Hand-over note: voice robot for an online toy brand

The customer sells only through web shops. They want a rechargeable toy astronaut robot, with helmet and backpack, for children from three years. It rolls forward and back, turns, spins on the spot, talks, records short messages, and answers to speech and to touches on its head and ears. Its arms are posed by hand and must stay where they are put.

They plan 100,000 a year at a middle price. Cost counts on every piece, but broken arrivals and returns hurt them more than a sound joint does.

What they need:
- At most 185 mm high, 160 mm wide and 120 mm from front to back, to fit their parcel carton, and under 320 g.
- A speed of 0.1 to 0.2 m/s on hard floors and short carpet, without tipping when it sets off.
- Two hours of play, and a recharge within two hours through USB-C. Cable plugs with bodies up to 12.35 × 6.5 mm must fit.
- Toy safety: whatever a child can grip bears a 70 N pull, and the head bears a child leaning on it with 100 N. The battery can be reached only with a tool, and the screw of its cover must not come loose from it.
- Children will hold the wheels, and shove the robot along while they lean on it. That must not break it, nor may a fall from a 0.75 m table.
- Stock may lie in a warehouse for a year and must still work when it is sold.
- Returned robots are opened and repaired with a screwdriver.

The maker is a toy moulder. Its toolroom builds moulds that open in a straight line, without sliding cores. Its assembly benches have screwdrivers but no welding equipment.

## Design

**What a child does to it**

1. *Load cases.* The robot will weigh about 280 g, or 2.75 N, so driving it is easy. The hard cases come from hands: 70 N on a glove, a hose or a backpack nozzle, 100 N on the helmet, and a shove with the wheels pressed to the floor. These size the joints.

**Rolling and spinning on a short base**

2. *Two driven wheels, one in each boot.* One motor on a common rear axle would be cheaper, but it can't turn the robot at all. The axles lie 46.5 mm apart and the wheels 61 mm apart. I drive the rear pair, because the backpack puts an estimated 60% of the weight there. The front wheels are hard acetal, so that they slide sideways in a spin. At a friction of 0.3 this takes 0.3 × 1.1 N × 46.5 / 61 = 0.25 N at each driven wheel, or 2.5 mN m on its 10 mm radius.

3. *Four gear stages.* A flat N20 motor (12 × 10 × 15 mm) turns at 10,000 × 3.3 / 3.7 = 8,900 rpm. Three pairs of 10:28 and one of 10:30 give 65.9:1, so the wheel turns at 135 rpm and the robot runs at 0.14 m/s. Three stages would save two gears, but each then needs about 40 teeth. At module 0.4 that is a 16 mm wheel, and the case is 12.9 mm high inside. The 28-tooth gear measures 11.8 mm. At 65% efficiency the wheel gets 0.15 × 65.9 × 0.65 = 6.4 mN m rated, and 25 mN m at the current limit.

4. *A slip clutch in the wheel.* A leaning child puts about 22 N on a rear wheel. At a friction of 0.8 a shove then brings 22 × 0.8 × 10 = 176 mN m, and the last teeth yield at an estimated 85. So the hub runs free on the axle, and only an O-ring of 6 × 1.5 mm drives it. Between a 6 mm drum and an 8.5 mm cup the ring is squeezed by 17%. It should slip near 40 mN m, above what the motor can give.

5. *Soft starts, timed moves.* Speed is ramped up over 0.2 s, at an estimated third of the acceleration that would lift the front wheels. There are no encoders, so distances vary with floor and charge. Nobody asked for accuracy.

**One figure from two shells**

6. *A front and a rear shell.* Helmet, torso and legs are one body. A left and a right half would put the seam through the face and both visor screws. The seam follows the widest line instead: x = 0 on the helmet, x = 6 on the torso. Both shells then draw straight. They have 2.0 mm walls, a 1.5 mm step joint and six screws. The helmet is a 94 mm ball, which brings the robot to 165 mm.

7. *Boots on ankle keys.* Ribs of both shells trap a key in each leg, and two screws clamp the leg between key and boot. The sole carries the whole drive and comes off with four screws.

**Arms that stay up and stay on**

8. *A trapped peg with a rubber ring.* Each arm ends in a 14.3 mm peg with a 17.6 mm flange behind the shells' wall. Its weakest section is the ring groove, 12.2 mm outside and 8 mm inside, with a section modulus of 145 mm³. A 70 N pull at the lower arm screw gives 70 × 38.6 / 145 = 19 MPa, plus 1 MPa of tension. At the glove's end, 47 mm out, it is 24 MPa. ABS yields near 40, but the groove's corners, of only 0.5 mm radius, about double the stress there, to some 48 MPa. So they need a larger radius, and the peg a smaller bore. A plain tight fit would turn loose within moulding tolerance. An O-ring of 12 × 1.5 mm, squeezed by 0.35 mm, tolerates that.

**Energy in the backpack**

9. *A 350 mAh lithium pouch behind a door.* Three AAA rechargeables weigh some 27 g more. Behind the rear axle, that would move the centre of mass about 4 mm back, of the 19 mm that keep the front wheels down. A pouch 6 mm thick holds 300 mAh, which an estimated 150 mA empties in 2.0 h, with no reserve. So this one is 7 mm thick, and the floor of its bay lies only 0.2 mm above the charge board's screw heads. The door has two tabs and one M2 screw with a waisted shank, which keeps it in the door. The charging recess is 13.6 × 7 mm. The socket has no dust plug, though dust then reaches it: at the 70 N pull a soft tether of 2.6 × 1.2 mm would see 70 / (2.6 × 1.2) = 22 MPa, and stretch until it slipped out.

10. *Shipped unplugged.* Switched off, the electronics draw 15 µA: 0.015 × 8,760 = 131 mAh in a year, over a third of the charge. So the cell travels with its plug out. The price is that the buyer must open the door once.

**Voice, eyes and touch**

11. *Microphone in the chest, speaker at the back of the helmet.* They lie about 90 mm apart. The microphone sits in a soft sleeve, the 28 mm speaker on a foam gasket. Copper foils inside crown, ears and chest feel a hand through the plastic. LEDs shine through a smoked polycarbonate visor.

12. *Leads.* They pass through the open neck and down the legs. Slotted forks hold them off the seam. No harness is fixed to both shells, and no two plugs on the boards are alike.

**Making, at 100,000 a year**

- Shells, arms, backpack, boots, soles, gear cases, ankle keys, clamp, button and eye mask: injection-moulded ABS. Seams split most undercuts and openings let the core reach the rest, so no mould needs a slide.
- Visor: moulded polycarbonate.
- Gears, front wheels and drive hubs: moulded acetal, which runs on steel with little wear.
- Tyres, hoses and microphone sleeve: moulded TPE.
- Drive axles: cold-headed steel, knurled for the output gear and nickel plated.
- Diffuser, foam pads and touch foils: die-cut.
- Four circuit boards: etched and reflowed.
- Bought: motors, cell, speaker, microphone, switch, O-rings, pins, connectors, the door's nut and 47 screws.

**Assembly and service**

1. Fit foil, microphone, diffuser, mask, visor, eye board and main board to the front shell.
2. Lay in the ankle keys and the finished arms.
3. Build the backpack with charge board and hoses.
4. Fit foils, button, switch board and speaker to the rear shell. Screw the backpack on from inside and draw in the hoses' free ends.
5. Plug in the leads, test, and close the body with six screws.
6. Screw on the boots. Build each drive into its sole, plug in the motor and close the sole.
7. Lay in the cell, plug it in for the last test, pull the plug again and screw the door on.

Every joint of the housing opens with a screwdriver. The hoses' heads are the exception: they must be worked back out of the rear shell before the backpack comes away. Before release they need a screwed holder instead, sized for the 70 N pull. Its screw posts, which must draw with the shell, are still to be worked out, and so is its grip on a soft neck that sees 70 / 13.2 = 5.3 MPa and thins as it stretches.

**Check against the brief**

Three changes needed before release are not yet in the model: a screwed holder for the hoses' heads, stronger ring grooves in the arms' pegs, and tighter corners in the charging recess.

| Target | Verdict |
|---|---|
| 185 × 160 × 120 mm | Met: 165 × 144 × 106, arms hanging |
| Under 320 g | To be tested; estimated 280 g |
| 0.1 to 0.2 m/s | To be tested; 0.14 calculated, less under load |
| Short carpet | To be tested; the gear bulge under each sole clears the floor by only 2.2 mm |
| No tipping | To be tested |
| Two hours of play | To be tested; 350 mAh / 150 mA = 2.3 h, but the draw is an estimate, and the robot switches off at 3.4 V with some charge left. The reserve for both is 50 mAh. If the measured draw asks for more, the charge board must move, as the bay can't go deeper |
| Recharge in two hours | To be tested; 350 mAh at 300 mA need 1.2 h plus the taper |
| USB-C plug bodies | Not shown: 0.25 mm at each flat side of the largest body, but only 0.09 mm at its corners of 1 mm radius. The recess's own corners, now 2.2 mm, must be tighter, and the play between board and cover worked out |
| 70 N pull | Missed by the soft hoses, the weak spot: their necks see 5.3 MPa and stretch. Not shown for the arm's peg, whose groove passes the yield of ABS at its corners until it is reshaped. The rest is to be tested |
| 100 N on the head | To be tested; the drive axle sees 22 × 4.1 / 2.65 = 34 MPa |
| Held or shoved wheels | To be tested; the clutch's slip torque depends on the rubber |
| 0.75 m fall | To be tested |
| Arms stay put | To be tested; about 3 mN m needed, 120 estimated |
| Battery behind a tool | Met: the door's tabs unhook only once its cross-recess screw is undone |
| Screw captive | To be tested; its thread overlaps the door's hole by only 0.15 mm all round |
| A year in stock | To be tested; the cell is unplugged, but loses some charge by itself |
| Repair with a screwdriver | Met for body, arms and boots, though a worn gearbox is swapped whole, as its output gear is pressed on; missed for the backpack, whose hoses are worked out by hand |
| Turning and spinning | To be tested; 2.5 of the rated 6.4 mN m needed |
| Speech, recording, touch | To be tested |
| No slides, no welding | Met |
| Middle price | Not costed |

design.py (build123d, millimetres) builds the pieces and their assembly, and ends with product, the parts list, where each made piece names the folder of its shop programs. Its other words: bodies: what moves as one, the first standing still; joins: how the copies of a body hold; joints: a tree, each at 0 in the pose drawn; stops: copies that meet at the end of a range; couples: gears, screws, belts and cables; rolls: how it runs on the floor; cables: drawn only; order: each copy with the way it comes from, and how far; show: about six seconds of the product at work; along: threaded on before the wire is fixed; yearly: how many are made in a year; spec: the ratings, loads, sizes and flows of such a product; turn: leaves its place by turning; drives: what moves each axis. Part 1 of 3:

FILE: design.py
"""Astronaut voice robot: a moulded ABS toy on four wheels, with a geared motor in each boot and arms that are posed by hand.

z is up, +x points to the backpack, -y is the robot's left. The origin lies on the floor under the helmet's middle.
Body and backpack halves are built in this frame, arms about their shoulder, boots about the floor under their middle line.
"""

import functools
import math

from build123d import *
from build123d.topology import SkipClean


# ---- All mouldings
DRAFT = math.tan(math.radians(0.7))  # on walls along the draw
PLAY = 0.1  # round spigots and trapped pieces
# Thread-forming screws and their posts: thread, pilot, post, clearance hole, well, and how far the post enters its socket
BIG = dict(d=2.3, pilot=1.8, post=5.0, clear=2.5, well=4.8, spigot=1.9)  # these posts find their sockets before the lip meets
SMALL = dict(d=2.0, pilot=1.6, post=4.0, clear=2.2, well=4.2, spigot=1.2)
VISOR_SCREW = dict(pilot=2.0, post=4.6)  # polycarbonate takes a wider pilot
WELL_FLOOR, LEAD_IN, RIB = 1.5, 0.3, 1.1

# ---- Body shells
WALL = 2.0
LIP, LIP_PLAY = 1.5, 0.08  # step joint along the seam: its height, and its play each way
SEAM_X, SEAM_JOG = 6, (82.3, 86)  # the helmet parts at x = 0, the torso here; the seam crosses the neck between these heights
BODY_SCREWS = [(28.6, 136.4, 2), (28.4, 95.4, 2), (35.3, 41.3, 8)]  # y, z, and the x at which post and well meet

# ---- Helmet
HELMET_R, HELMET_Z = 47, 118
EAR_Z, EAR_EDGE = 116.7, 1
EAR_REAR = [(-3, 52.9, 14.8, 6), (3, 52.6, 14.6, 6), (10, 50.9, 13.4, 5.2), (17.5, 46.4, 10.6, 3)]  # x, half width, half height, corner radius
EAR_FRONT = [(2, 52.9, 14.8, 6), (-3, 52.6, 14.6, 6), (-7.5, 52.1, 14.1, 6), (-10.3, 51.3, 13.2, 5.6), (-11.5, 50.1, 12, 5)]
EAR_BUMP_D, EAR_BUMP_H, EAR_BUMP_Y, EAR_BUMP_PITCH = 4.8, 2.6, 47.9, 12.4
RIDGE_Y, RIDGE_Z, RIDGE_R, RIDGE_FRONT = 21.3, 155.2, 7.4, -19.5
RIDGE_BEND, RIDGE_LEAN = 33.2, 14  # behind the seam the ridges curve down and in
BEAD_Y, BEAD_Z, BEAD_D, BEAD_FRONT = 28.3, 151.2, 4.4, -17.5
STRAP_PROUD = 1.1
STRAP = [(19, 110.3, 30), (27, 112.7, 12), (50, 112.7, 0), (50, 119.7, 0), (26, 119.7, 12), (16, 123.4, 30)]  # y, z, radius
BUCKLE_X, BUCKLE_Z, BUCKLE_PROUD = (16, 20.5), (111.5, 121), 2.1
SLOT_COUNT, SLOT_PITCH, SLOT_Z, SLOT_L, SLOT_W, SLOT_LEAN = 5, 4, 118.1, 7, 1.6, 31
BUTTON_Z, BUTTON_D = 102.4, 14.2
BUTTON_FOOT, BUTTON_EARS = 36.6, (18, 4, 1.2)  # where its skirt ends; over the ears, their width and thickness

# ---- Visor and eyes
VISOR_EDGE = [(-60, 81.8, 0), (-6.2, 88.2, 10), (-5.6, 101, 1), (-12, 102.8, 2.5), (-12, 131.5, 8), (-21, 148.7, 18), (-60, 156, 0)]  # x, z, radius
VISOR_WALL, FACE_WALL, FACE_X = 1.5, 1.6, -33  # the flat face under the visor
FACE_R = HELMET_R - VISOR_WALL - PLAY
EYE_Y, EYE_W, EYE_H, EYE_TUNNEL = 13.5, 11, 15, 4
VISOR_POSTS = [(0, HELMET_Z - 13), (0, HELMET_Z + 13)]
MASK_T, DIFFUSER = 1.2, (46, 40, 8, 0.25)  # a film is width, height, corner radius, thickness
FACE_COLLAR = (7, 2.1)  # round each of the visor's posts: diameter and height
EYE_HOLE = FACE_COLLAR[0] + 2 * PLAY
BOARD_T = 1.0
EYE_BOARD, EYE_BOARD_X = (42, 34), FACE_X + FACE_WALL + EYE_TUNNEL
EYE_PINS, EYE_PIN_D = [(-16, 12), (16, 12)], 2  # they locate the eye board, one way up only

# ---- Speaker, switch, microphone, touch foils, main board
SPEAKER_D, SPEAKER_H, SPEAKER_RIM, SPEAKER_X, SPEAKER_Z = 28, 5, 1.1, 37, 126
GASKET_BORE, GASKET_T, GASKET_GAP = 24, 1, 0.7  # foam on the speaker's rim: as cut, and as fitted
SPEAKER_PADS, MIC_PADS = [(-1.35, -8.9), (1.35, -8.9)], 1.1
CLAMP_T, CLAMP_X, CLAMP_POST_Y = 1.5, 34.9, 19
SWITCH_W, SWITCH_BODY_H, SWITCH_H, SWITCH_TRAVEL = 6, 3.5, 5, 0.25  # tactile switch 6 x 6 x 5
BUTTON_PAD, BUTTON_GAP = (3.5, 1.5), 1  # foam between stem and switch: diameter and thickness, and as fitted
SWITCH_BOARD, SWITCH_BOARD_X, SWITCH_POST_Y = (32, 11), 34.4, 12.5
CHEST_X, CHEST_Z, CHEST_BOX = -32.4, 66, (28, 16)  # the box on the chest
MIC_Y, MIC_D, MIC_H, SLEEVE_D, SLEEVE_H = -6.5, 6, 2.7, 8, 3.8
FOIL = (8, 12, 1, 0.1)
MAIN_BOARD, MAIN_X, MAIN_Z, MAIN_HOLES = (52, 37), -12, 60.5, (45, 30)
# JST sockets, top entry: pitch, what the body is longer than its row of pins, its width and height, and how far the plug stands out of it
SERIES = {"SH": (1, 3, 2.9, 4.25, 1.7), "PH": (2, 3.9, 4.5, 6, 2)}
# No two are alike, so each plug fits its own socket only: series, ways, and the place on the board
SOCKETS = {"microphone": ("SH", 2, -15.5, -14.8), "face": ("SH", 3, -21.5, 2.4), "back": ("SH", 4, 14.8, 14.6), "touch": ("SH", 5, -20.5, 9),
           "leg": ("SH", 6, 0, -14.8), "power": ("PH", 5, 12.6, -14.6), "cell": ("PH", 3, -4.5, 79.3)}
FORK, LEG_FORK, NECK_FORK = (1, 4), (4, 11, 39.9), (19, 10, 86.5)  # forks that keep leads off the seam: the slot's width and depth, and x, y, z of the mouths
EYE_PADS, SWITCH_PADS = [(-1.5, -6), (1.5, -6)], [(-7.6, -2.5), (7.6, -2.5)]  # where leads are soldered
WIRE_D, POWER_WIRE_D = 0.8, 0.9  # 30 AWG, and 26 AWG from the cell to the main board

# ---- Torso and legs
TORSO = [(32, -14.5, 27.5, 35), (48, -28.6, 32.9, 38.8), (64, -30.7, 33.5, 37.2), (80, -25.8, 31.3, 32.6), (96, -15, 25.5, 26.5)]  # z, front, back, half width
TORSO_FULL = 2.5  # 2 is an ellipse, more is fuller
CROTCH_Z, TROUSERS_PROUD = 36, 0.5
TROUSERS = [(60, 20, 0), (60, 39.2, 0), (19, 39.8, 7), (18, 61.5, 7), (-9, 62, 6), (-16, 54, 6), (-60, 53, 0), (-60, 20, 0)]  # x, z, radius
LEG_Y, LEG_R, LEG_Z, THIGH = 25.6, 15.2, 30, (51, 62)
SOCKET_AT, SOCKET_HEADING, SOCKET_D, SOCKET_PROUD = (22.8, 33.6, 53.6), 50, 8.8, 0.8  # where a hose enters the torso
ANKLE_PLATE, ANKLE_T, ANKLE_TUBE, ANKLE_SCREW_Y = (16, 20), 1.6, (8, 6.4), 5.4
ANKLE_PULL, ANKLE_TONGUE = 0.25, 1.2  # the posts end short of the boot, so that the screws clamp the leg; tongues keep the axles parallel
ANKLE_RIB_Y, ANKLE_RIB_H = 8.7, 2.8  # ribs of both shells reach over the key's plate and take the driver's thrust
ANKLE_SOCKET, ANKLE_SOCKET_Z, MOTOR_PLUG = (5, 3.7, 7), 29.3, (4, 2.7, 3, 2.4)  # wire to wire, 1.25 pitch; the plug's section, and its length in and out of the socket

# ---- Arms: u runs out along the shoulder's axis, v down the arm
SHOULDER_Y, SHOULDER_Z, SHOULDER_TILT, SHOULDER_D = 35.7, 71.3, 16, 21.4
ARM_POSE = 29  # forward of hanging
ARM_SWING = (-128, 115)  # from hanging, until the glove meets the helmet or the visor
ARM_WALL = 1.5
ARM = [(-2.5, -0.2, -4, 10.9), (3.6, 1.5, 15, 10.1), (8.2, 5.1, 37, 9), (11.3, 9.6, 56, 8.4), (12.7, 14.8, 73, 7.8), (12.9, 22, 86, 7.4)]  # u, v, heading, radius
BAND = [(8.2, 5.1, 37, 9.5), (9.9, 7.2, 46, 9.6), (11.3, 9.6, 56, 8.9)]
WRIST, WRIST_HEADING = (12.5, 19.5), 84
CUFF_R, CUFF_L, CUFF_BASE_R = 11.3, 5.5, 9.4
GLOVE_R, GLOVE_AT = 13.3, 14.3  # the glove's middle, from the wrist
PALM, PALM_R = (2.7, 30), 8.5
ARM_SCREWS = [(7.1, 2.4), (18.4, 38.6)]
PEG_D, PEG_L, PEG_FLANGE, PEG_BORE, SHOULDER_BORE = 14.3, 3.8, (17.6, 1.8), 8, 14.5  # 70 N at the glove bends it with 20 MPa
RING_BORE, RING_CORD, RING_U, RING_GROOVE = 12, 1.5, -1.8, (12.2, 2)  # O-ring 12 x 1.5, and its groove's diameter and width; greased and squeezed by 23%, it gives the shoulder's friction

# ---- Backpack
PACK_X, PACK_SEAM, PACK_HALF, PACK_Z = (34, 58.3), 44.3, 29.2, (48, 86.7)
PACK_CORNERS, PACK_EDGE = (4.5, 12.5), 3.5  # upright corners at front and back; edges all round
PACK_WALL = 1.6
SKIRT_Z, SKIRT_INSET, TONGUE = 53.5, 1.1, (17, 12)  # the tongue's half width at its root and at its tip
SKIRT_GROOVE = (16.3, 0.4, 0.3)  # y, width, depth
LID, LID_PROUD = [(20.4, 81.2, 2), (23.3, 87, 2), (23.3, 95, 0)], 0.4  # the raised top panel: y, z, radius
TANK_Y, TANK_Z, TANK_R, TANK_X, TANK_TIP = (5.7, 14.5), 88.3, 4.1, (38.5, 48.8), (3, 1.5)
CAP_Y, CAP_D, CAP_TOP, COLLAR_D, COLLAR_TOP = -11.3, 11.5, 91.5, 15.8, 88.5
CAP_NOTCH = (0.8, 0.4, 1.8)  # width, depth, and how far it runs in over the top
DOOR_HALF, DOOR_Z, DOOR_R, DOOR_GAP = 16.5, (50.4, 83.6), 8.5, 0.15
DOOR_SCREW, DOOR_EAR_W, DOOR_EAR_X, DOOR_HEAD_X, DOOR_HEXAGON = (19.9, 67), 7.2, 54.8, 56, 4.6
NUT_H, NUT_X = 1.6, DOOR_EAR_X - WELL_FLOOR  # ISO 4032 M2, and the face that it bears on
NUT_POST, NUT_PLAY = (4.8, 2.4), 0.3  # a hollow post of the base stands behind the nut
DOOR_WAIST, DOOR_HOLE = (1.4, 2.5), 1.7  # the captive screw's shank, and the hole that its thread is wound through
DOOR_TABS, DOOR_TAB = (61.5, 72.5), (4, 1.2)  # heights; width and reach
GAUGE_W, GAUGE_Z, GAUGE_BARS, GAUGE_DEPTH = 5.8, (53.6, 79.6), 11, 0.4
BAY, BAY_X = [(16.3, 54.6, 2.8), (16.3, 82, 7)], 47.9  # any deeper, its floor would meet the charge board's screws
BAY_FENCE = (-9, 1, 4.9)  # between the cell and its socket: where it ends beside the leads, its thickness and its height
CELL, CELL_BOARD, CELL_Z, PAD = (31.5, 20, 7), 4.5, 65.6, (20, 14, 2, 2.5)  # cell 702030 and its foam pad
PORT_Y, PORT_Z, PORT_X, PORT_RECESS = -22.2, 62.4, 52.3, (7, 13.6, 2.2)  # room for the largest USB-C plug's body, 6.5 x 12.35 with corners of R1
USB_SHELL, USB_MOUTH, USB_H = (3.26, 8.94), (2.56, 8.34), 7.5  # USB-C receptacle GT-USB-7051, upright
USB_PEG_HOLE, USB_LEG_HOLE = 0.66, 0.7
USB_PEGS, USB_LEGS = [(0, -3.75), (0, 3.75)], [(s * 2.15, t * 2.4) for s in (-1, 1) for t in (-1, 1)]  # they stand in holes of the board
CHARGE_X = PORT_X - USB_H  # the charge board's top
CHARGE_BOARD = [(-25.8, 56.3, 1), (15, 56.3, 1), (15, 83, 1), (-17, 83, 1), (-17, 71.5, 1), (-25.8, 71.5, 1)]
CHARGE_POSTS = [(-14, 60), (8, 77.5)]
PACK_SCREWS, PACK_JOINT = [(23.4, 77.3), (11.5, 52.7)], 39
PACK_MOUNTS = [(18.5, 81.3, 25.4), (20, 57, 29.4)]  # y, z, and the x of the seat in the back
WIRE_HOLE = (3, 60, 13, 6, 1.5)  # y, z, width, height, radius; the power plug passes it
CHARGE_PADS = [(WIRE_HOLE[0] + 3 * k, WIRE_HOLE[1]) for k in range(-2, 3)]  # leads to the main board
FLANGE_Z, FLANGE_D, FLANGE_FACE, FLANGE_STEPS = 65.3, 19.6, 31.9, (14, 9.5)
NOZZLE_Y, NOZZLE_MOUTH, NOZZLE_TILT = 14.6, (50.4, 39.6), 23  # the mouth's x and z
NOZZLE_D, NOZZLE_MOUTH_D, NOZZLE_BORE, NOZZLE_CONE = 15.6, 12.6, 10.4, 5
HOSE_D = 5.3
HOSE_NECK, HOSE_HEAD, HOSE_GRIP = 4.2, (7.4, 1.9), 2  # at the backpack: neck, head, and the wall between head and hose
HOSE_SQUARE, HOSE_CATCH = (3.3, 4.1), 3.15  # at the torso: the neck's height, width and length
HOSE_BARB, HOSE_TAIL = (5.8, 0.8, 4), (3, 7)  # in TPE of Shore 70 A: diameter, land and cone of the head behind it, and the tail that draws it in
HOSE_LEADS, HOSE_SAG = (6, 6.3), (49.5, 39, 55)  # how far it heads straight out of each end, and the x, y, z that pulls its middle

# ---- Boots, about their middle line; "out" is the distance outboard of it
BOOT_FULL, BOOT_WALL, BOOT_TOP, BOOT_PANEL = 2.65, 1.6, 32.9, 0.4
BOOT = [(4, -36, 40.5, 20.3), (15, -34.1, 39.1, 19.9), (26, -28.5, 34.9, 18.9), (37, -17.5, 25.8, 16.4)]  # z, toe, heel, half width
BOOT_MOUTH = (-19, 27, 15.6)
HEEL_CAP = [(60, 0, 0), (60, 31.6, 0), (21.8, 30.6, 15), (21, 0, 0)]  # x, z, radius
TOE_CAP = [(-13.6, 0, 0), (-15.6, 40, 0), (-22.6, 40, 0), (-24.6, 19.8, 5), (-60, 11, 0), (-60, 0, 0)]  # it frames a sunk patch
SIDE_PANEL = [(0.8, 11.6, 8), (18.4, 11.6, 8), (20, 27, 8), (25, 36, 0), (-6.5, 36, 0), (-0.6, 27, 8)]
COLLAR_Z, COLLAR_STEP = 29.6, 0.3  # the top of the side panels steps in again
SOLE, SOLE_Z, SOLE_T = (-37.5, 42.2, 22.1), (6.3, 10), 1.6  # toe, heel, half width; underside and rim
SOLE_TOP = SOLE_Z[0] + SOLE_T
TREAD_X, TREAD_PITCH, TREAD_COUNT, TREAD_D, TREAD_DEPTH = -24.6, 5.2, 5, 3, 0.7
SOLE_SCREWS, SOLE_JOINT = [(-15, 13.3), (12, 15.2)], 10  # x and out; where post and well meet
WHEEL_R, WHEEL_W, WHEEL_OUT, FRONT_X, REAR_X = 10, 6.2, 4.9, -21.5, 25
TYRE_T, WHEEL_WEB, FRONT_PIN, PIN_SCATTER = 1.8, 1.2, (2, 14), 0.5  # ISO 2338 pins may be so much longer or shorter
KEEPER_OUT = 9.4  # ribs in the boot that hold gear case and front pin down
GUARD_X = (-5.5, 13.4)  # walls that keep the motor's leads from the wheels

# ---- Drive: module 0.4, 10:28 three times and 10:30, 65.9 to 1; 8,900 rpm gives 0.14 m/s
MODULE, PINION_TEETH, GEAR_TEETH, OUTPUT_TEETH, SHIFT, BACKLASH = 0.4, 10, 28, 30, 0.3, 0.08
GEAR_W, PINION_W, GEAR_STEP, GEAR_OUT, PIN_D, PIN_L = 1.6, 2.5, 2.1, -1, 1.5, 12
STAGE, LAST_STAGE, LAST_ANGLE = MODULE * (PINION_TEETH + GEAR_TEETH) / 2, MODULE * (PINION_TEETH + OUTPUT_TEETH) / 2, 135
TRAIN_Z = WHEEL_R + LAST_STAGE * math.sin(math.radians(LAST_ANGLE))
MOTOR_X, *GEAR_X = [REAR_X + LAST_STAGE * math.cos(math.radians(LAST_ANGLE)) - k * STAGE for k in (3, 2, 1, 0)]
MOTOR_D, MOTOR_FLATS, MOTOR_L, MOTOR_SHAFT, MOTOR_TABS, MOTOR_TAB_L = 12, 10, 15, (1, 4), 4.2, 1.2  # flat-can motor N20
SHAFT_FLAT = 0.8  # across the flat of its shaft
CASE = [(-11.8, SOLE_TOP, 2), (32.8, SOLE_TOP, 1.5), (32.8, 15, 6), (29.8, 23.2, 3.4), (-11.8, 23.2, 5)]  # x, z, radius
CASE_OUT, CASE_FLOOR, CASE_WALL, CASE_MOUTH, LID_IN, LID_OUT = 0.8, 1.6, 1.2, -10.4, -9.7, -11.6
CASE_SCREWS, PIN_OUT = [(-8.7, TRAIN_Z), (27.4, 19.8)], (2.5, 2, 0)  # the floors of the pins' seats in the case
PIN_SEAT = PIN_L + PIN_SCATTER + 0.2
RUN, PIN_PLAY, END_PLAY = 0.15, 0.05, 0.25  # round and beside what turns; round the trapped pins; behind pinion and motor
GATE_R, GATE_POCKET = 3, (2, 0.5)  # the gears are fed in a sunk ring, clear of their thrust faces: its radius, width and depth
HUB_RIDGE = 0.3  # bites into the tyre
OUTPUT_OUT, OUTPUT_W, BLISTER_R = GEAR_OUT - 3 * GEAR_STEP, 1.8, 6.7
# The slip clutch is a dry O-ring 6 x 1.5, squeezed by a sixth between the axle's drum and the hub. It slips at about 0.04 N m:
# the motor gives 0.025 at its current limit, and the last teeth yield at 0.085
CLUTCH_RING, CLUTCH_BORE, CLUTCH_OUT = (6, 1.5), 8.5, 2.7
SEAT_D, JOURNAL_D, SPIGOT_D, AXLE_FLANGE, AXLE_END = 2.2, 3, 2.5, (7.4, 0.8), (-12, 8.25)  # the axle in the output gear, the case and the hub
BEARING_D, BEARING_IN = 5.2, -2.2  # the case's boss round the journal


# ---------------------------------------------------------------- shapes that many pieces use

def along(angle):
    return Vector(math.cos(math.radians(angle)), math.sin(math.radians(angle)))


def rim(corners, grow=0.0):
    """A closed outline through corners (u, v, radius), counter-clockwise, grown all round by grow."""
    points, bends, edges = [Vector(u, v) for u, v, _ in corners], [], []
    for k, (_, _, r) in enumerate(corners):
        a, b = (points[k] - points[k - 1]).normalized(), (points[(k + 1) % len(points)] - points[k]).normalized()
        turn = math.atan2(a.cross(b).Z, a.dot(b))
        out = Vector(a.Y + b.Y, -a.X - b.X).normalized()
        tip, r = points[k] + out * (grow / math.cos(turn / 2)), r and max(r + math.copysign(1, turn) * grow, 0.2)
        reach = r * abs(math.tan(turn / 2))
        bends.append((tip - a * reach, tip - out * math.copysign(r / math.cos(turn / 2) - r, turn), tip + b * reach, r))
    for k, (start, middle, end, r) in enumerate(bends):
        if (start - bends[k - 1][2]).length > 1e-6:
            edges.append(Edge.make_line(bends[k - 1][2], start))
        if r:
            edges.append(Edge.make_three_point_arc(start, middle, end))
    return Wire(edges)


def oblong(u0, u1, v0, v1, r=0.0):
    return [(u0, v0, r), (u1, v0, r), (u1, v1, r), (u0, v1, r)]


def centred(u, v, wide, high, r=0.0):
    return oblong(u - wide / 2, u + wide / 2, v - high / 2, v + high / 2, r)


def both_sides(corners):
    """The corners of a right half, and their mirror image."""
    return corners + [(-u, v, r) for u, v, r in corners[::-1]]


def slab(corners, plane, a, b, grow=0.0, draft=0.0):
    """An outline drawn out from a to b along the plane's normal; draft is what it grows by for each millimetre."""
    if not draft:
        return Solid.extrude(plane.offset(a) * Face(rim(corners, grow)), plane.z_dir * (b - a))
    return Solid.make_loft([plane.offset(a) * rim(corners, grow), plane.offset(b) * rim(corners, grow + draft * abs(b - a))], ruled=True)


def rod(at, way, length, d, draft=0.0):
    """A round bar or hole from a point along a direction; its radius grows by draft for each millimetre."""
    plane = Plane(at, z_dir=way)
    return Solid.make_cone(d / 2, d / 2 + draft * length, length, plane) if draft else Solid.make_cylinder(d / 2, length, plane)


def turned(corners, plane=Plane.XY):
    """A section (r, z, radius) turned about the plane's normal."""
    return plane * Solid.revolve(Plane.XZ * Face(rim(corners)), 360, Axis.Z)


def oval(z, front, back, half, full, start=1):
    """A rounded level outline that is widest at the torso's seam."""
    power = lambda v: math.copysign(abs(v) ** (2 / full), v)
    steps = [k * math.pi / 12 for k in range(24)]
    turns = [t - 0.11 * (full - 2) ** 0.6 * math.sin(4 * t) + math.pi * (start < 0) for t in steps]
    points = [Vector(SEAM_X + power(math.cos(t)) * (back - SEAM_X if math.cos(t) > 0 else SEAM_X - front), half * power(math.sin(t)), z) for t in turns]
    return Wire([Edge.make_spline(points, periodic=True, parameters=list(range(25)))])


def stack(rows, full, inset=0.0, start=1):
    """A smooth body through level rows (z, front, back, half width), its faces moved in by inset."""
    near = [(rows[max(k - 1, 0)], rows[min(k + 1, len(rows) - 1)]) for k in range(len(rows))]
    moves = [[inset * math.hypot(1, (b[i] - a[i]) / (b[0] - a[0])) for i in (1, 2, 3)] for a, b in near]
    return Solid.make_loft([oval(z, front + m[0], back - m[1], half - m[2], full, start) for (z, front, back, half), m in zip(rows, moves)])


def roof(z, top=200.0):
    """All above a floor at z that rises both ways from the torso's seam, for draft."""
    return slab([(SEAM_X - 0.4, z, 0), (SEAM_X + 0.4, z, 0), (SEAM_X + 70, z + 70 * DRAFT, 0), (SEAM_X + 70, top, 0), (SEAM_X - 70, top, 0), (SEAM_X - 70, z + 70 * DRAFT, 0)], Plane.XZ, -70, 70)


def one(shape):
    """The result of a boolean as a single shape."""
    return Compound(list(shape)) if isinstance(shape, list) else shape


def left_and_right(shape):
    return [shape, shape.mirror(Plane.XZ)]


def obround(u, v, wide, high):
    return centred(u, v, wide, high, min(wide, high) / 2)


def post(tip, way, length, screw):
    """A screw post from its tip to its root."""
    return rod(tip, way, length, screw["post"], DRAFT)


def bore(mouth, way, depth, d, draft=0.0, lead=LEAD_IN):
    """A hole with a lead-in; it narrows by draft for each millimetre."""
    r = d / 2
    return turned([(0, -0.5, 0), (r + lead, -0.5, 0), (r + lead, 0, 0), (r, lead, 0), (r - draft * depth, depth, 0), (0, depth, 0)], Plane(mouth, z_dir=way))


def pilot(tip, way, depth, screw):
    """The hole that a thread-forming screw cuts its thread in."""
    return bore(tip, way, depth, screw["pilot"], 0.8 * DRAFT)


def well_tube(joint, way, length, screw):
    """The tube round a screw's well; its socket reaches over the post."""
    return rod(Vector(joint) - Vector(way) * screw["spigot"], way, length, screw["post"] + 2 * (PLAY + 1.05), DRAFT)


def well(joint, way, length, screw):
    """Socket with its lead-in, clearance hole and the well that the head sinks into."""
    socket, hole, r, mouth = screw["post"] / 2 + PLAY, screw["clear"] / 2, screw["well"] / 2, -screw["spigot"]
    return turned([(0, mouth - 0.1, 0), (socket + 0.4, mouth - 0.1, 0), (socket, mouth + 0.5, 0), (socket, 0, 0), (hole, 0, 0), (hole, WELL_FLOOR, 0),
                   (r, WELL_FLOOR, 0), (r + length * 0.8 * DRAFT, length, 0), (0, length, 0)], Plane(joint, z_dir=way))


def mirrored(places):
    """Places (y, ...) on the left and on the right."""
    return [(s * y, *rest) for y, *rest in places for s in (-1, 1)]


X, Y, Z = Vector(1, 0, 0), Vector(0, 1, 0), Vector(0, 0, 1)


# ---------------------------------------------------------------- body shells; side is -1 for the front half, 1 for the rear

def ball(r, side=1):
    return Solid.make_sphere(r, Plane((0, 0, HELMET_Z), x_dir=(-side, 0, -0.2), z_dir=Y))


def shoulder(side=-1, swing=0.0):
    """An arm's frame on the left (-1) or right (1): x out along the shoulder's axis, y down the arm."""
    out = Vector(0, side * math.cos(math.radians(SHOULDER_TILT)), math.sin(math.radians(SHOULDER_TILT)))
    return Plane((SEAM_X, side * SHOULDER_Y, SHOULDER_Z), x_dir=out, z_dir=(X * -side).rotate(Axis((0, 0, 0), out), side * swing))


def socket_frame(side):
    """Where a hose enters the torso: z points out."""
    x, y, z = SOCKET_AT
    out = along(side * SOCKET_HEADING)
    return Plane(Vector(x, side * y, z) + out * SOCKET_PROUD, x_dir=-Z, z_dir=out)


def ears(side, inset):
    rows = EAR_REAR if side > 0 else EAR_FRONT
    end = rows[-1][0] - side * inset
    rows = rows[:-1] if side < 0 and inset > 1.5 else rows
    pods = Solid.make_loft([Plane.YZ.offset(x) * rim(centred(0, EAR_Z, 2 * wide, 2 * high, r), -inset * (1.15 if x > 5 else 1)) for x, wide, high, r in rows])
    if inset:
        return one(pods & slab(oblong(*sorted((end, -side * 9)), 0, 200), Plane.XZ, -70, 70))
    return pods.fillet(EAR_EDGE, pods.faces().sort_by(Axis.X)[-1].edges()) if side > 0 else pods


def ridges(side, inset):
    r, middle = RIDGE_R - inset, Vector(0, RIDGE_Y, RIDGE_Z)
    if side > 0:
        down = (-Z).rotate(Axis.X, -RIDGE_LEAN)
        return left_and_right(Solid.make_torus(RIDGE_BEND, r, Plane(middle + down * RIDGE_BEND, x_dir=-X, z_dir=down.cross(X))))
    end = -RIDGE_FRONT - inset
    return left_and_right(turned([(0, -2, 0), (r + 2 * DRAFT, -2, 0), (r - end * DRAFT, end, 1.2), (0, end, 0)], Plane(middle, x_dir=-Z, z_dir=-X)))


def legs(side, inset):
    r, (knee, top) = LEG_R - inset, THIGH
    leg = turned([(0, LEG_Z - 3, 0), (r, LEG_Z - 3, 0), (r, knee, 30 - inset), (r - 5, top, 0), (0, top, 0)], Plane((SEAM_X, LEG_Y, 0), x_dir=X * -side))
    return left_and_right(one(leg & roof(LEG_Z + inset)))


@functools.cache
def figure(side, inset=0.0):
    """Helmet, ears, lamp ridges, torso and legs as one body, its faces moved in by inset."""
    with BuildPart() as skin:
        add(ball(HELMET_R - inset, side))
        add([ears(side, inset), *ridges(side, inset)])
        add(stack(TORSO, TORSO_FULL, inset, -side) & roof(CROTCH_Z + inset))
        if not inset:
            add(stack(TORSO, TORSO_FULL, -TROUSERS_PROUD, -side) & slab(TROUSERS, Plane.XZ, -70, 70) & roof(CROTCH_Z))
        add(legs(side, inset))
    return skin.part


def half_space(side, shift=0.0):
    """All on one side of the body's seam."""
    line = [(SEAM_X + shift, 0, 0), (SEAM_X + shift, SEAM_JOG[0], 0), (shift, SEAM_JOG[1], 0), (shift, 200, 0)]
    return slab([*line, (-90, 200, 0), (-90, 0, 0)] if side < 0 else [*line[::-1], (90, 0, 0), (90, 200, 0)], Plane.XZ, -90, 90)


def lip_zone(play):
    """Where the step joint runs: all round the seam but past the shoulders."""
    frame = shoulder()
    gaps = left_and_right(slab(centred(-2, 0, 14, PEG_FLANGE[0] + 0.4 - 2 * play), frame, -20, 20))
    return one(half_space(1, -LIP - play).cut(*gaps))


def about_shoulder(section):
    frame = shoulder()
    return left_and_right(turned(section, Plane(frame.origin, x_dir=frame.y_dir + frame.z_dir * 0.3, z_dir=frame.x_dir)))


def shoulder_pads():
    r = SHOULDER_D / 2
    return about_shoulder([(0, -3.4, 0), (r, -3.4, 0), (r, -0.35, 0), (3, 0, 0), (0, 0, 0)])


def shoulder_seats():
    """Flats inside the wall, which the arms' flanges bear on."""
    frame, u, half = shoulder(), PLAY - PEG_L + 0.1, PEG_FLANGE[0] / 2 + 0.8
    across = Plane(frame.origin, x_dir=frame.x_dir, z_dir=frame.y_dir)
    return left_and_right(slab([(u, -0.4, 0), (u - 20 * DRAFT, -20, 0), (4, -20, 0), (4, 20, 0), (u - 20 * DRAFT, 20, 0), (u, 0.4, 0)], across, -half, half))


def shoulder_bores():
    r = SHOULDER_BORE / 2
    return about_shoulder([(0, -6, 0), (r, -6, 0), (r, -0.3, 0), (r + 0.6, 0.3, 0), (0, 0.3, 0)])


def ankle_slots():
    return left_and_right(slab(centred(SEAM_X, LEG_Y, ANKLE_TUBE[0] + 2 * PLAY, 2 * ANKLE_SCREW_Y + SMALL["post"] + 4 * PLAY, 1), Plane.XY, LEG_Z - 1, LEG_Z + WALL + 1))


def ankle_ribs(side):
    """Each stands on the floor of a leg and reaches over the key's plate, with a lead-in at the seam."""
    over, foot, wall = LEG_Z + WALL + ANKLE_T + PLAY, ANKLE_PLATE[0] / 2 - 0.7, LEG_R - WALL / 2
    profile = [(foot, LEG_Z + 1), (wall, LEG_Z + 1), (wall, over + ANKLE_RIB_H), (0.3, over + ANKLE_RIB_H - 0.2), (0.3, over + 0.6), (1.3, over + 0.08), (foot, over)]
    outline = slab([(SEAM_X + side * x, z, 0) for x, z in profile[::side]], Plane.XZ, -60, 60)
    blades = [slab(centred(LEG_Y + s * ANKLE_RIB_Y, LEG_Z + 4, RIB, 12), Plane.YZ, SEAM_X, SEAM_X + side * wall, 0, 0.8 * DRAFT) for s in (-1, 1)]
    leg = rod((SEAM_X, LEG_Y, LEG_Z), Z, 12, 2 * wall)
    return [rib for blade in blades for rib in left_and_right(one(one(blade & outline) & leg))]


def fork(mouth, way, slot_way, length, reach):
    """A plate from the wall toward the seam, with a slot that leads are pressed into; reach is how far it runs on to each side."""
    (wide, deep), plane = FORK, Plane(mouth, x_dir=-Vector(way), z_dir=Vector(slot_way).cross(way))
    half, lean = wide / 2, length * DRAFT
    corners = [(0, -reach[0], 0), (length, -reach[0] - lean, 0), (length, reach[1] + lean, 0), (0, reach[1], 0), (0, half + 0.4, 0), (0.6, half + 0.05, 0), (deep, half, 0), (deep, -half, 0), (0.6, -half - 0.05, 0), (0, -half - 0.4, 0)]
    blade = slab(centred(0, 0, 20, RIB), Plane(mouth, x_dir=slot_way, z_dir=-Vector(way)), -1, length + 1, 0, 0.8 * DRAFT)
    return one(slab(corners, plane, -2, 2) & blade)


def visor_zone(grow=0.0):
    return slab(VISOR_EDGE, Plane.XZ, -60, 60, grow)


def face_rebate(inset=0.0):
    """What the visor takes off the front of the helmet, down to the face under it."""
    return one(visor_zone(inset) - (ball(FACE_R - inset, -1) & slab(oblong(-60, 60, 60, 180), Plane.YZ, FACE_X + inset, 60)))


def chest_box(inset=0.0):
    return slab(centred(0, CHEST_Z, *CHEST_BOX, 4), Plane.YZ, CHEST_X + inset, -20, -inset, 4 * DRAFT)


def post_cores(grow=0.0):
    """Holes from under the visor that hollow the long posts of the helmet."""
    return [rod((-8 + grow, y, z), -X, 30, 2.9 + 2 * grow, DRAFT) for y, z, _ in mirrored(BODY_SCREWS[:2])]


def main_holes():
    return [(s * MAIN_HOLES[0] / 2, MAIN_Z + t * MAIN_HOLES[1] / 2) for s in (-1, 1) for t in (-1, 1)]


def eye_outline(y):
    return obround(y, HELMET_Z, EYE_W, EYE_H)


@functools.cache
def make_front_shell():
    r, bead, inner = EAR_BUMP_D / 2, BEAD_D / 2, FACE_X + FACE_WALL
    bumps = [turned([(0, -1, 0), (r, -1, 0), (r - 0.1, EAR_BUMP_H, 2), (0, EAR_BUMP_H, 0)], Plane((EAR_FRONT[-1][0], EAR_BUMP_Y, EAR_Z + s * EAR_BUMP_PITCH / 2), x_dir=-Y, z_dir=-X)) for s in (-1, 1)]
    beads = turned([(0, 3, 0), (bead + 0.2, 3, 0), (bead, -BEAD_FRONT, 0.8), (0, -BEAD_FRONT, 0)], Plane((0, BEAD_Y, BEAD_Z), x_dir=-Y - Z, z_dir=-X))
    shank, (collar_d, collar_h) = (EYE_PIN_D - PLAY) / 2, FACE_COLLAR
    pin = [(0, -5, 0), (1.6, -5, 0), (1.5, 0, 0), (shank, 0, 0), (shank, BOARD_T + 0.5, 0), (shank - 0.4, BOARD_T + 1.2, 0), (0, BOARD_T + 1.2, 0)]
    collar = [(0, -0.5, 0), (collar_d / 2, -0.5, 0), (collar_d / 2, collar_h - 0.4, 0), (collar_d / 2 - 0.25, collar_h, 0), (0, collar_h, 0)]
    with BuildPart() as room:
        add(figure(-1, WALL))
        add(chest_box(FACE_WALL))
        add([face_rebate(FACE_WALL), *shoulder_seats()], mode=Mode.SUBTRACT)
        # what stands inside the shell is taken out of its room
        add([post((x, y, z), -X, 40, BIG) for y, z, x in mirrored(BODY_SCREWS)], mode=Mode.SUBTRACT)
        add([post((MAIN_X, y, z), -X, 20, SMALL) for y, z in main_holes()], mode=Mode.SUBTRACT)
        add([post((EYE_BOARD_X, y, z), -X, 6, BIG) for y, z in VISOR_POSTS] + [slab(eye_outline(y), Plane.YZ, EYE_BOARD_X, inner - 1, 1.2, DRAFT) for y in (-EYE_Y, EYE_Y)], mode=Mode.SUBTRACT)
        add([turned(pin, Plane((EYE_BOARD_X, y, HELMET_Z + z), z_dir=X)) for y, z in EYE_PINS], mode=Mode.SUBTRACT)
        add(rod((CHEST_X + FACE_WALL + SLEEVE_H, MIC_Y, CHEST_Z), -X, 5, SLEEVE_D + 2, DRAFT), mode=Mode.SUBTRACT)
        add([*ankle_ribs(-1), *left_and_right(fork(LEG_FORK, X, Z, 28, (6, 1.6)))], mode=Mode.SUBTRACT)
    with BuildPart() as shell:
        add(figure(-1))
        add([*shoulder_pads(), chest_box(), *left_and_right(beads)])
        add(half_space(-1), mode=Mode.INTERSECT)
        add(face_rebate(), mode=Mode.SUBTRACT)
        add([s for bump in bumps for s in left_and_right(bump)])
        add([turned(collar, Plane((FACE_X, y, z), z_dir=-X)) for y, z in VISOR_POSTS])  # collars locate diffuser, mask and visor
        add([bore((FACE_X - collar_h, y, z), X, collar_h, VISOR_SCREW["post"] + 1.5 * PLAY, 0, 0.2) for y, z in VISOR_POSTS], mode=Mode.SUBTRACT)
        add(figure(-1, WALL / 2 - LIP_PLAY) & lip_zone(LIP_PLAY), mode=Mode.SUBTRACT)
        add(room.part, mode=Mode.SUBTRACT)
        add([post((x, y, z), -X, 5, BIG) for y, z, x in mirrored(BODY_SCREWS)])  # the posts reach across the seam
        add([*shoulder_bores(), *ankle_slots(), *post_cores()], mode=Mode.SUBTRACT)
        add([pilot((x, y, z), -X, 9, BIG) for y, z, x in mirrored(BODY_SCREWS)] + [pilot((MAIN_X, y, z), -X, 8, SMALL) for y, z in main_holes()], mode=Mode.SUBTRACT)
        add([slab(eye_outline(y), Plane.YZ, FACE_X - 1, EYE_BOARD_X + 1, 0, DRAFT) for y in (-EYE_Y, EYE_Y)] + [rod((FACE_X - 1, y, z), X, 9, BIG["clear"]) for y, z in VISOR_POSTS], mode=Mode.SUBTRACT)
        add([rod((CHEST_X + FACE_WALL, MIC_Y, CHEST_Z), X, 5, SLEEVE_D - 0.2, DRAFT), rod((CHEST_X - 1, MIC_Y, CHEST_Z), X, 4, 1.6)], mode=Mode.SUBTRACT)  # microphone pocket and sound hole
    return shell.part


def foil_places():
    """Crown, ears and chest: z points into the figure."""
    up = Z.rotate(Axis.Y, 14)
    crown = Plane(Vector(0, 0, HELMET_Z) + up * (HELMET_R - WALL - 0.7), x_dir=up.cross(Y), z_dir=-up)
    ear = lambda s: Plane((5.5, s * 49.2, EAR_Z), x_dir=along(-s * 12.5), z_dir=along(-s * 102.5))
    return [crown, ear(-1), ear(1), Plane((CHEST_X + FACE_WALL, 5.5, CHEST_Z), x_dir=Z, z_dir=X)]


def hose_hole(side):
    """Square, and wider than the wall is deep along the draw, so that cavity and core meet in it without a slide."""
    return slab(centred(0, 0, *HOSE_SQUARE), socket_frame(side), 0.5, -HOSE_CATCH - 1, PLAY / 2)


def button_bore(grow=0.0):
    """The power button's skirt, grown into the hole and the tube that guide it; at the helmet's face it is BUTTON_D across."""
    return rod((BUTTON_FOOT - 2 * grow, 0, BUTTON_Z), X, 16, BUTTON_D + 2 * (8 * DRAFT + grow), -DRAFT)


def button_ears(grow=0.0):
    wide, high, thick = BUTTON_EARS
    return slab(centred(0, BUTTON_Z, wide, high, 0.5), Plane.YZ, BUTTON_FOOT - 4 * grow, BUTTON_FOOT + thick + grow / 3, grow)


def sound_slots():
    first = -SLOT_PITCH * (SLOT_COUNT - 1) / 2
    return [slab(obround(0, 0, SLOT_W, SLOT_L), Plane((0, first + k * SLOT_PITCH, SLOT_Z), x_dir=Y.rotate(Axis.X, SLOT_LEAN), z_dir=X), 43, 50, 0, DRAFT) for k in range(SLOT_COUNT)]


@functools.cache
def make_rear_shell():
    lip, buckle = SOCKET_D / 2, one(ball(HELMET_R + BUCKLE_PROUD) & slab(oblong(*BUCKLE_X, *BUCKLE_Z, 1), Plane.XZ, 38, 50))
    crown, left_ear, right_ear, _ = foil_places()
    with BuildPart() as room:
        add(figure(1, WALL))
        add([*shoulder_seats(), rod(crown.origin, -crown.z_dir, 3, 20), *(slab(oblong(-5, 9, -6.6, 6.6), ear, -3, 0) for ear in (left_ear, right_ear))], mode=Mode.SUBTRACT)
        add([well_tube((x, y, z), X, 40, BIG) for y, z, x in mirrored(BODY_SCREWS)], mode=Mode.SUBTRACT)
        add([rod((x - WELL_FLOOR, y, z), X, 9, BIG["post"] + 2.8, DRAFT) for y, z, x in mirrored(PACK_MOUNTS)], mode=Mode.SUBTRACT)
        add([post((CLAMP_X, y, SPEAKER_Z), X, 9, SMALL) for y in (-CLAMP_POST_Y, CLAMP_POST_Y)] + [post((SWITCH_BOARD_X, y, BUTTON_Z), X, 9, SMALL) for y in (-SWITCH_POST_Y, SWITCH_POST_Y)], mode=Mode.SUBTRACT)
        add([rod((BUTTON_FOOT, 0, BUTTON_Z), X, 10, BUTTON_D + 2.6, DRAFT), slab(centred(0, BUTTON_Z + 8.1, 8, 2), Plane.YZ, BUTTON_FOOT, 48, 0, DRAFT)], mode=Mode.SUBTRACT)  # the button's guide, tied to the speaker's seat
        add([*ankle_ribs(1), *left_and_right(fork(NECK_FORK, -X, Y, 14, (1.8, 1.8)))], mode=Mode.SUBTRACT)
        seat, edge, ledge = SPEAKER_D / 2 - 0.9, SPEAKER_D / 2 + PLAY, SPEAKER_X + GASKET_GAP
        add(turned([(edge + 0.2, CLAMP_X + PLAY, 0), (edge + 1.1, CLAMP_X + PLAY, 0), (edge + 1.3, 48, 0), (seat - 0.15, 48, 0), (seat, ledge, 0), (edge, ledge, 0)], Plane((0, 0, SPEAKER_Z), x_dir=Y, z_dir=X)), mode=Mode.SUBTRACT)
    with BuildPart() as shell:
        add(figure(1))
        add(ball(HELMET_R + STRAP_PROUD) & slab(both_sides(STRAP), Plane.YZ, EAR_REAR[-1][0] - 1, 60))
        add([*left_and_right(buckle), *shoulder_pads(), *(turned([(0, -2.4, 0), (lip + 2.6, -2.4, 0), (lip - 0.7, 0, 0), (0, 0, 0)], socket_frame(s)) for s in (-1, 1))])
        add(half_space(1), mode=Mode.INTERSECT)
        add(figure(1, WALL / 2 + LIP_PLAY) & lip_zone(0))
        add(room.part, mode=Mode.SUBTRACT)
        add([*shoulder_bores(), *ankle_slots(), *(well((x, y, z), X, 40, BIG) for y, z, x in mirrored(BODY_SCREWS))], mode=Mode.SUBTRACT)
        add([*sound_slots(), button_bore(PLAY), button_ears(1.5 * PLAY), slab(centred(*WIRE_HOLE), Plane.YZ, 28, 37)], mode=Mode.SUBTRACT)
        add([rod((x, y, z), X, 9, BIG["post"] + 2 * PLAY, DRAFT) for y, z, x in mirrored(PACK_MOUNTS)] + [rod((x - 3, y, z), X, 4, BIG["clear"]) for y, z, x in mirrored(PACK_MOUNTS)], mode=Mode.SUBTRACT)
        add([pilot((CLAMP_X, y, SPEAKER_Z), X, 5.3, SMALL) for y in (-CLAMP_POST_Y, CLAMP_POST_Y)] + [pilot((SWITCH_BOARD_X, y, BUTTON_Z), X, 5.8, SMALL) for y in (-SWITCH_POST_Y, SWITCH_POST_Y)], mode=Mode.SUBTRACT)
        add([hose_hole(s) for s in (-1, 1)], mode=Mode.SUBTRACT)
    return shell.part


# ---------------------------------------------------------------- what the body holds

def make_visor():
    r = VISOR_SCREW["post"] / 2
    with BuildPart() as room:
        add(ball(HELMET_R - VISOR_WALL, -1))
        add([turned([(0, 0, 0), (r - 0.2, 0, 0), (r, 0.4, 0), (r + 14 * DRAFT, 14, 0), (0, 14, 0)], Plane((FACE_X, y, z), z_dir=-X)) for y, z in VISOR_POSTS], mode=Mode.SUBTRACT)
    with BuildPart() as visor:
        add(ball(HELMET_R + PLAY, -1))
        add(visor_zone(-1.5 * PLAY), mode=Mode.INTERSECT)
        add(room.part, mode=Mode.SUBTRACT)
        add([pilot((FACE_X, y, z), -X, 10.3, VISOR_SCREW) for y, z in VISOR_POSTS], mode=Mode.SUBTRACT)
    return visor.part


def eye_holes():
    """The collars round the visor's posts pass through mask and diffuser; x is across the face, y up."""
    return [(y, z - HELMET_Z) for y, z in VISOR_POSTS]


def make_eye_mask():
    """Its rim lies under the visor, which keeps it on the diffuser."""
    front = -FACE_X + DIFFUSER[-1] + MASK_T
    with BuildPart() as mask:
        with BuildSketch():
            Circle(math.sqrt((HELMET_R - VISOR_WALL - 0.05) ** 2 - front ** 2))
            with Locations(*eye_holes()):
                Circle(EYE_HOLE / 2, mode=Mode.SUBTRACT)
            with Locations((-EYE_Y, 0), (EYE_Y, 0)):
                SlotOverall(EYE_H - 1, EYE_W - 1, rotation=90, mode=Mode.SUBTRACT)
        extrude(amount=MASK_T)
    return mask.part


def make_diffuser():
    with BuildPart() as film:
        with BuildSketch():
            RectangleRounded(*DIFFUSER[:3])
            with Locations(*eye_holes()):
                Circle(EYE_HOLE / 2, mode=Mode.SUBTRACT)
        extrude(amount=DIFFUSER[-1])
    return film.part


def make_power_button():
    """Flush with the helmet; its long skirt runs in a tube, and two ears keep it in. Its stem stands on a foam pad, too weak to trip the switch until a finger flattens it."""
    stem = SWITCH_BOARD_X + SWITCH_H + BUTTON_GAP
    with BuildPart() as button:
        add(button_bore() & ball(HELMET_R))
        add(button_ears())
        add(button_bore(-1.1).moved(Pos(-4, 0, 0)) & ball(HELMET_R - 1.5), mode=Mode.SUBTRACT)
        add(rod((stem, 0, BUTTON_Z), X, 4.1 - BUTTON_GAP, 2.4, DRAFT))
    return button.part


def make_button_pad():
    with BuildPart() as pad:
        with BuildSketch():
            Circle(BUTTON_PAD[0] / 2)
        extrude(amount=BUTTON_PAD[1])
    return pad.part

def make_speaker_gasket():
    """Squeezed between the speaker's rim and its seat; it parts the front of the cone from the back."""
    with BuildPart() as gasket:
        with BuildSketch():
            Circle(SPEAKER_D / 2)
            Circle(GASKET_BORE / 2, mode=Mode.SUBTRACT)
        extrude(amount=GASKET_T)
    return gasket.part


def make_speaker_clamp():
    """A ring that presses on the speaker's rim, with an ear for each screw."""
    outer, inner = SPEAKER_D / 2 - PLAY, SPEAKER_D / 2 - 1.8
    with BuildPart() as clamp:
        with BuildSketch():
            Circle(outer + 0.8)
            SlotCenterToCenter(2 * CLAMP_POST_Y, 6)
            Circle(inner, mode=Mode.SUBTRACT)
            with Locations((-CLAMP_POST_Y, 0), (CLAMP_POST_Y, 0)):
                Circle(SMALL["clear"] / 2, mode=Mode.SUBTRACT)
        extrude(amount=-CLAMP_T)
        with BuildSketch():
            Circle(outer)
            Circle(inner, mode=Mode.SUBTRACT)
        extrude(amount=SPEAKER_X - SPEAKER_RIM - CLAMP_X)
    return clamp.part


def make_microphone_sleeve():
    """Squeezed into its pocket and round the capsule; the front lip seals against the chest."""
    r, grip, lip = SLEEVE_D / 2, MIC_D / 2 - 0.1, SLEEVE_H - MIC_H
    with BuildPart() as sleeve:
        add(turned([(2.3, 0, 0), (r - 0.3, 0, 0), (r, 0.4, 0), (r, SLEEVE_H, 0), (grip + 0.2, SLEEVE_H, 0), (grip, SLEEVE_H - 0.3, 0), (grip, lip, 0), (2.3, lip, 0)]))
    return sleeve.part


def make_touch_foil():
    with BuildPart() as foil:
        with BuildSketch():
            RectangleRounded(*FOIL[:3])
        extrude(amount=FOIL[-1])
    return foil.part


def ankle_pocket(grow=0.0):
    return slab(centred(SEAM_X, 0, *ANKLE_SOCKET[:2]), Plane.XY, ANKLE_SOCKET_Z - grow, ANKLE_SOCKET_Z + ANKLE_SOCKET[2], PLAY / 2 + grow, DRAFT)


def make_ankle_key():
    """Trapped under the ribs of a leg; the boot is screwed up against it, and the motor's socket stands on a ledge in its tube."""
    floor, tip = LEG_Z + WALL, LEG_Z + ANKLE_PULL
    with BuildPart() as key:
        add(slab(centred(SEAM_X, 0, *ANKLE_PLATE, 5), Plane.XY, floor - 1, floor + ANKLE_T) & roof(floor))
        add(slab(centred(SEAM_X, 0, *ANKLE_TUBE, 1.5), Plane.XY, floor + 1, LEG_Z - BOOT_WALL + PLAY, 0, -DRAFT))
        for y in (-ANKLE_SCREW_Y, ANKLE_SCREW_Y):
            add([post((SEAM_X, y, tip), Z, 3, dict(post=4.2)), post((SEAM_X, y, floor + 5), -Z, 4, dict(post=4.2))])
            add([slab(centred(SEAM_X, y * 0.6, 2.4, 2), Plane.XY, tip, floor + 1), slab(centred(SEAM_X, y, ANKLE_TUBE[0], ANKLE_TONGUE), Plane.XY, tip, floor + 1)])
            add(pilot((SEAM_X, y, tip), Z, 9, SMALL), mode=Mode.SUBTRACT)
        add([ankle_pocket(), slab(centred(SEAM_X, 0, *MOTOR_PLUG[:2]), Plane.XY, LEG_Z - 3, LEG_Z, 1.5 * PLAY)], mode=Mode.SUBTRACT)
    return key.part


# ---------------------------------------------------------------- arms, parted at z = 0; side is the half's way along z

def limb(rows, inset, side):
    """A smooth limb through round sections (u, v, heading, radius)."""
    sections = [Wire.make_circle(r - inset, Plane((u, v, 0), x_dir=Z * -side, z_dir=along(heading))) for u, v, heading, r in rows]
    return Solid.sweep_multi(sections, Wire([Edge.make_spline([Vector(u, v) for u, v, _, _ in rows])]))


def glove(inset, side):
    base = CUFF_BASE_R - inset
    cuff = [(0, inset, 0), (base + 0.3, inset + 0.2, 0), (base, CUFF_L, 0)] if inset else [(0, -0.4, 0), (6, -0.4, 0), (CUFF_R + 0.3, -0.1, 0.8), (base, CUFF_L, 0)]
    wrist = Plane((*WRIST, 0), x_dir=Z * -side, z_dir=along(WRIST_HEADING))
    with BuildPart() as hand:
        add(turned([*cuff, (base - 1, GLOVE_AT, 0), (0, GLOVE_AT, 0)], wrist))
        add(Solid.make_sphere(GLOVE_R - inset, Plane(wrist.origin + wrist.z_dir * GLOVE_AT, x_dir=along(160), z_dir=Z * side)))
    return hand.part


def above(side, z=0.0):
    return slab(oblong(-50, 80, -50, 80), Plane.XY, z * side, 30 * side)


@functools.cache
def arm_body(side, inset=0.0):
    """Upper arm, band, cuff and glove, from 2 behind the parting; the root is a shallow cone, for draft."""
    root = turned([(0, PLAY + inset, 0), (3, PLAY + inset, 0), (60, PLAY + inset + 2, 0), (60, 50, 0), (0, 50, 0)], Plane((0, 0, 0), x_dir=Z * -side, z_dir=X))
    with BuildPart() as arm:
        add(limb(ARM, inset, side) & above(side, -2))
        add(root, mode=Mode.INTERSECT)
        if not inset:
            add(limb(BAND, 0, side) & above(side, -2))
        add(glove(inset, side) & above(side, -2))
        add(rod((*PALM, -3 * side), Z * side, 20, 2 * (PALM_R + inset), 2 * DRAFT), mode=Mode.SUBTRACT)  # the hollow palm reaches into the wrist
    return arm.part


def arm_half(side, wells):
    neck, groove, (flange_d, flange_t) = PEG_D / 2, RING_GROOVE[0] / 2, PEG_FLANGE
    a, b, way = RING_U - RING_GROOVE[1] / 2, RING_U + RING_GROOVE[1] / 2, Z * side
    peg = [(0, -PEG_L - flange_t, 0), (flange_d / 2, 0.12 - PEG_L - flange_t, 0.3), (flange_d / 2, -PEG_L - 0.04, 0), (neck, -PEG_L, 0), (neck, a, 0), (groove, a, 0.5), (groove, b, 0.5), (neck, b, 0), (neck, 1, 0), (0, 1, 0)]
    joints = [Vector(u, v, 0) + way * SMALL["spigot"] * (1 if wells else -1) for u, v in ARM_SCREWS]
    with BuildPart() as room:
        add(arm_body(side, ARM_WALL))
        add([well_tube(at, way, 16, SMALL) if wells else post(at, way, 16, SMALL) for at in joints], mode=Mode.SUBTRACT)
    with BuildPart() as half:
        add(arm_body(side))
        add(turned(peg, Plane((0, 0, 0), x_dir=-way, z_dir=X)))
        add(above(side), mode=Mode.INTERSECT)
        add(room.part, mode=Mode.SUBTRACT)
        add(rod((-8, 0, 0), X, 10.5, PEG_BORE), mode=Mode.SUBTRACT)
        if wells:
            add([well(at, way, 16, SMALL) for at in joints], mode=Mode.SUBTRACT)
        else:
            add([post(at, way, 3, SMALL) for at in joints])
            add([pilot(at, way, 8, SMALL) for at in joints], mode=Mode.SUBTRACT)
    return half.part


@functools.cache
def make_left_arm_back():
    return arm_half(1, True)


@functools.cache
def make_left_arm_front():
    return arm_half(-1, False)


def make_right_arm_back():
    return mirror(make_left_arm_back(), Plane.XY)


def make_right_arm_front():
    return mirror(make_left_arm_front(), Plane.XY)


# ---------------------------------------------------------------- backpack; side is -1 for the base, 1 for the cover. Flanges, cap and nozzles are halved by its seam

def pack_block(side, inset, edge=PACK_EDGE, sink=0.0):
    """The backpack's rounded box for one half, running on past the seam; sink moves its sides in alone."""
    end, past, (low, high) = PACK_X[side > 0] - side * (inset + sink), PACK_SEAM - side * 7, PACK_Z
    lean = lambda x: side * (x - PACK_SEAM) * DRAFT
    half, r = PACK_HALF - inset - sink, PACK_CORNERS[side > 0] - inset - sink * (side > 0)
    plan = [(past, -half + lean(past), 0), (end, -half + lean(end), r), (end, half - lean(end), r), (past, half - lean(past), 0)]
    far, near = end + side, past - side
    profile = [(near, low + inset + lean(near), 0), (far, low + inset + lean(far), 0), (far, high - inset - lean(far), 0), (near, high - inset - lean(near), 0)]
    box = one(slab(plan[::side], Plane.XY, 0, 100) & slab(profile[::side], Plane.XZ, -50, 50))
    return box.fillet(min(edge - inset, r - 0.2), [e for e in box.edges() if e.bounding_box().size.Z < 1 and abs(e.center().X - past) > 0.1])


def pack_zone(side, corners):
    """An outline seen from behind, drawn through one half with draft from the seam."""
    return slab(corners, Plane.YZ, PACK_SEAM - side * 8, PACK_SEAM + side * 20, 8 * DRAFT, -DRAFT)


def skirt(side, inset):
    """The narrower lower part of the backpack."""
    return one(pack_block(side, inset + 0.15, PACK_EDGE + 0.8, SKIRT_INSET - 0.15) & slab(oblong(0, 90, -50, 50), Plane.XY, 40, SKIRT_Z + 4))


def tanks(side, inset):
    r, (front, back), (tip_r, tip_l) = TANK_R - inset, TANK_X, TANK_TIP
    if side < 0:
        section = [(0, front + inset, 0), (r - 0.08, front + inset, r - 0.8), (r + 0.04, PACK_SEAM + 3, 0), (0, PACK_SEAM + 3, 0)]
    else:
        end = [(r - 0.06, back - inset / 2, 0.8), (0, back - inset / 2, 0)] if inset else [(r - 0.06, back, 0.9), (tip_r, back, 0), (tip_r - 0.1, back + tip_l, 1), (0, back + tip_l, 0)]
        section = [(0, PACK_SEAM - 3, 0), (r + 0.04, PACK_SEAM - 3, 0), *end]
    bodies = [turned(section, Plane((0, y, TANK_Z), x_dir=-Z, z_dir=X)) for y in TANK_Y]
    necks = [slab(oblong(y - r + 0.7, y + r - 0.7, PACK_Z[1] - 3, TANK_Z), Plane.YZ, PACK_SEAM - side * 3, PACK_SEAM + side * 2.5, 0, -DRAFT) for y in TANK_Y]
    return bodies + necks if inset else bodies


def flanges(side, inset):
    """A stepped boss on each side; a hose is trapped in its middle."""
    r, face, (big, small) = FLANGE_D / 2 - inset, FLANGE_FACE, FLANGE_STEPS
    seat = face - HOSE_GRIP * inset / PACK_WALL
    steps = [(big / 2 - inset - 0.1, seat - 0.1, 0)] if inset else [(big / 2, face - 0.4, 0.5), (small / 2 + 0.3, face - 0.3, 0), (small / 2 - 0.2, face - 0.06, 0)]
    section = [(0, 22 - inset, 0), (r, 22 - inset, 0), (r, face - 1.3 - inset, max(2 - inset, 0.8)), (big / 2 - inset, face - 1.1 - inset, 0), *steps, (0, seat + 0.05, 0)]
    return left_and_right(turned(section, Plane((PACK_SEAM, 0, FLANGE_Z), x_dir=X * -side, z_dir=Y)))


def tank_cap(side, inset):
    """The filler cap on its collar."""
    collar, r, foot, edge = COLLAR_D / 2 - inset, CAP_D / 2 - inset, PACK_Z[1] - 1 - 2 * inset, 0 if inset else 1
    section = [(0, foot, 0), (collar, foot, 0), (collar, COLLAR_TOP - 0.1 - inset, 0.6 * edge), (r, COLLAR_TOP - inset, 0), (r, CAP_TOP - 0.1 - inset, 0.4), (0, CAP_TOP + 0.05 - inset, 0)]
    return turned(section, Plane((PACK_SEAM, CAP_Y, 0), x_dir=X * -side))


def cap_notches():
    """Four grip notches: the first two lie on the seam."""
    r, (wide, deep, reach), foot = CAP_D / 2, CAP_NOTCH, COLLAR_TOP + 0.1
    corners = [(r - deep, foot, 0), (r + 0.5, foot, 0), (r + 0.5, CAP_TOP + 0.5, 0), (r - reach, CAP_TOP + 0.5, 0), (r - reach, CAP_TOP - deep, 0), (r - deep, CAP_TOP - deep - 0.05, 0)]
    return [slab(corners, Plane((PACK_SEAM, CAP_Y, 0), x_dir=way, z_dir=way.cross(Z)), -wide / 2, wide / 2) for way in (Y, -Y, X, -X)]


def nozzle_frame(side):
    """At a nozzle's mouth: z points up its axis."""
    return Plane((NOZZLE_MOUTH[0], side * NOZZLE_Y, NOZZLE_MOUTH[1]), x_dir=X.rotate(Axis.Y, -NOZZLE_TILT), z_dir=Z.rotate(Axis.Y, -NOZZLE_TILT))


def nozzles(side):
    r, mouth, frame = NOZZLE_D / 2, NOZZLE_MOUTH_D / 2, nozzle_frame(1)
    tube = turned([(0, 0, 0), (mouth, 0, 0), (r, NOZZLE_CONE, 0), (r, 20, 0), (0, 20, 0)], Plane(frame.origin, x_dir=frame.x_dir * -side, z_dir=frame.z_dir))
    crease = [(mouth - 0.2, -0.01, 0), (r + 1, -0.01, 0), (r + 1, NOZZLE_CONE + 0.4, 0), (r + 0.03, NOZZLE_CONE + 0.4, 0)]
    groove = slab(crease, Plane(frame.origin, x_dir=frame.x_dir * side, z_dir=Y * -side), -0.2, 0.2)
    return left_and_right(one(one(tube & level_zone(0, PACK_Z[0] + PACK_WALL - 0.2)) - groove))


def nozzle_bores(side, grow=0.0):
    """The nozzles are ornaments: each ends at the backpack's floor, which leans from the seam for draft."""
    frame, r, mouth, floor = nozzle_frame(1), NOZZLE_D / 2 - PACK_WALL + grow, NOZZLE_BORE / 2 + grow, PACK_Z[0] + 0.1 + grow
    peak = NOZZLE_MOUTH[0] - (floor - NOZZLE_MOUTH[1]) * math.tan(math.radians(NOZZLE_TILT))
    under = slab([(30, 30, 0), (70, 30, 0), *((x, floor - side * (x - peak) * DRAFT, 0) for x in (70, 30))], Plane.XZ, -40, 40)
    hole = turned([(0, -0.5, 0), (mouth, -0.5, 0), (mouth, 0, 0), (r, NOZZLE_CONE, 0), (r, 20, 0), (0, 20, 0)], Plane(frame.origin, x_dir=frame.x_dir * -side, z_dir=frame.z_dir))
    return left_and_right(one(hole & under))
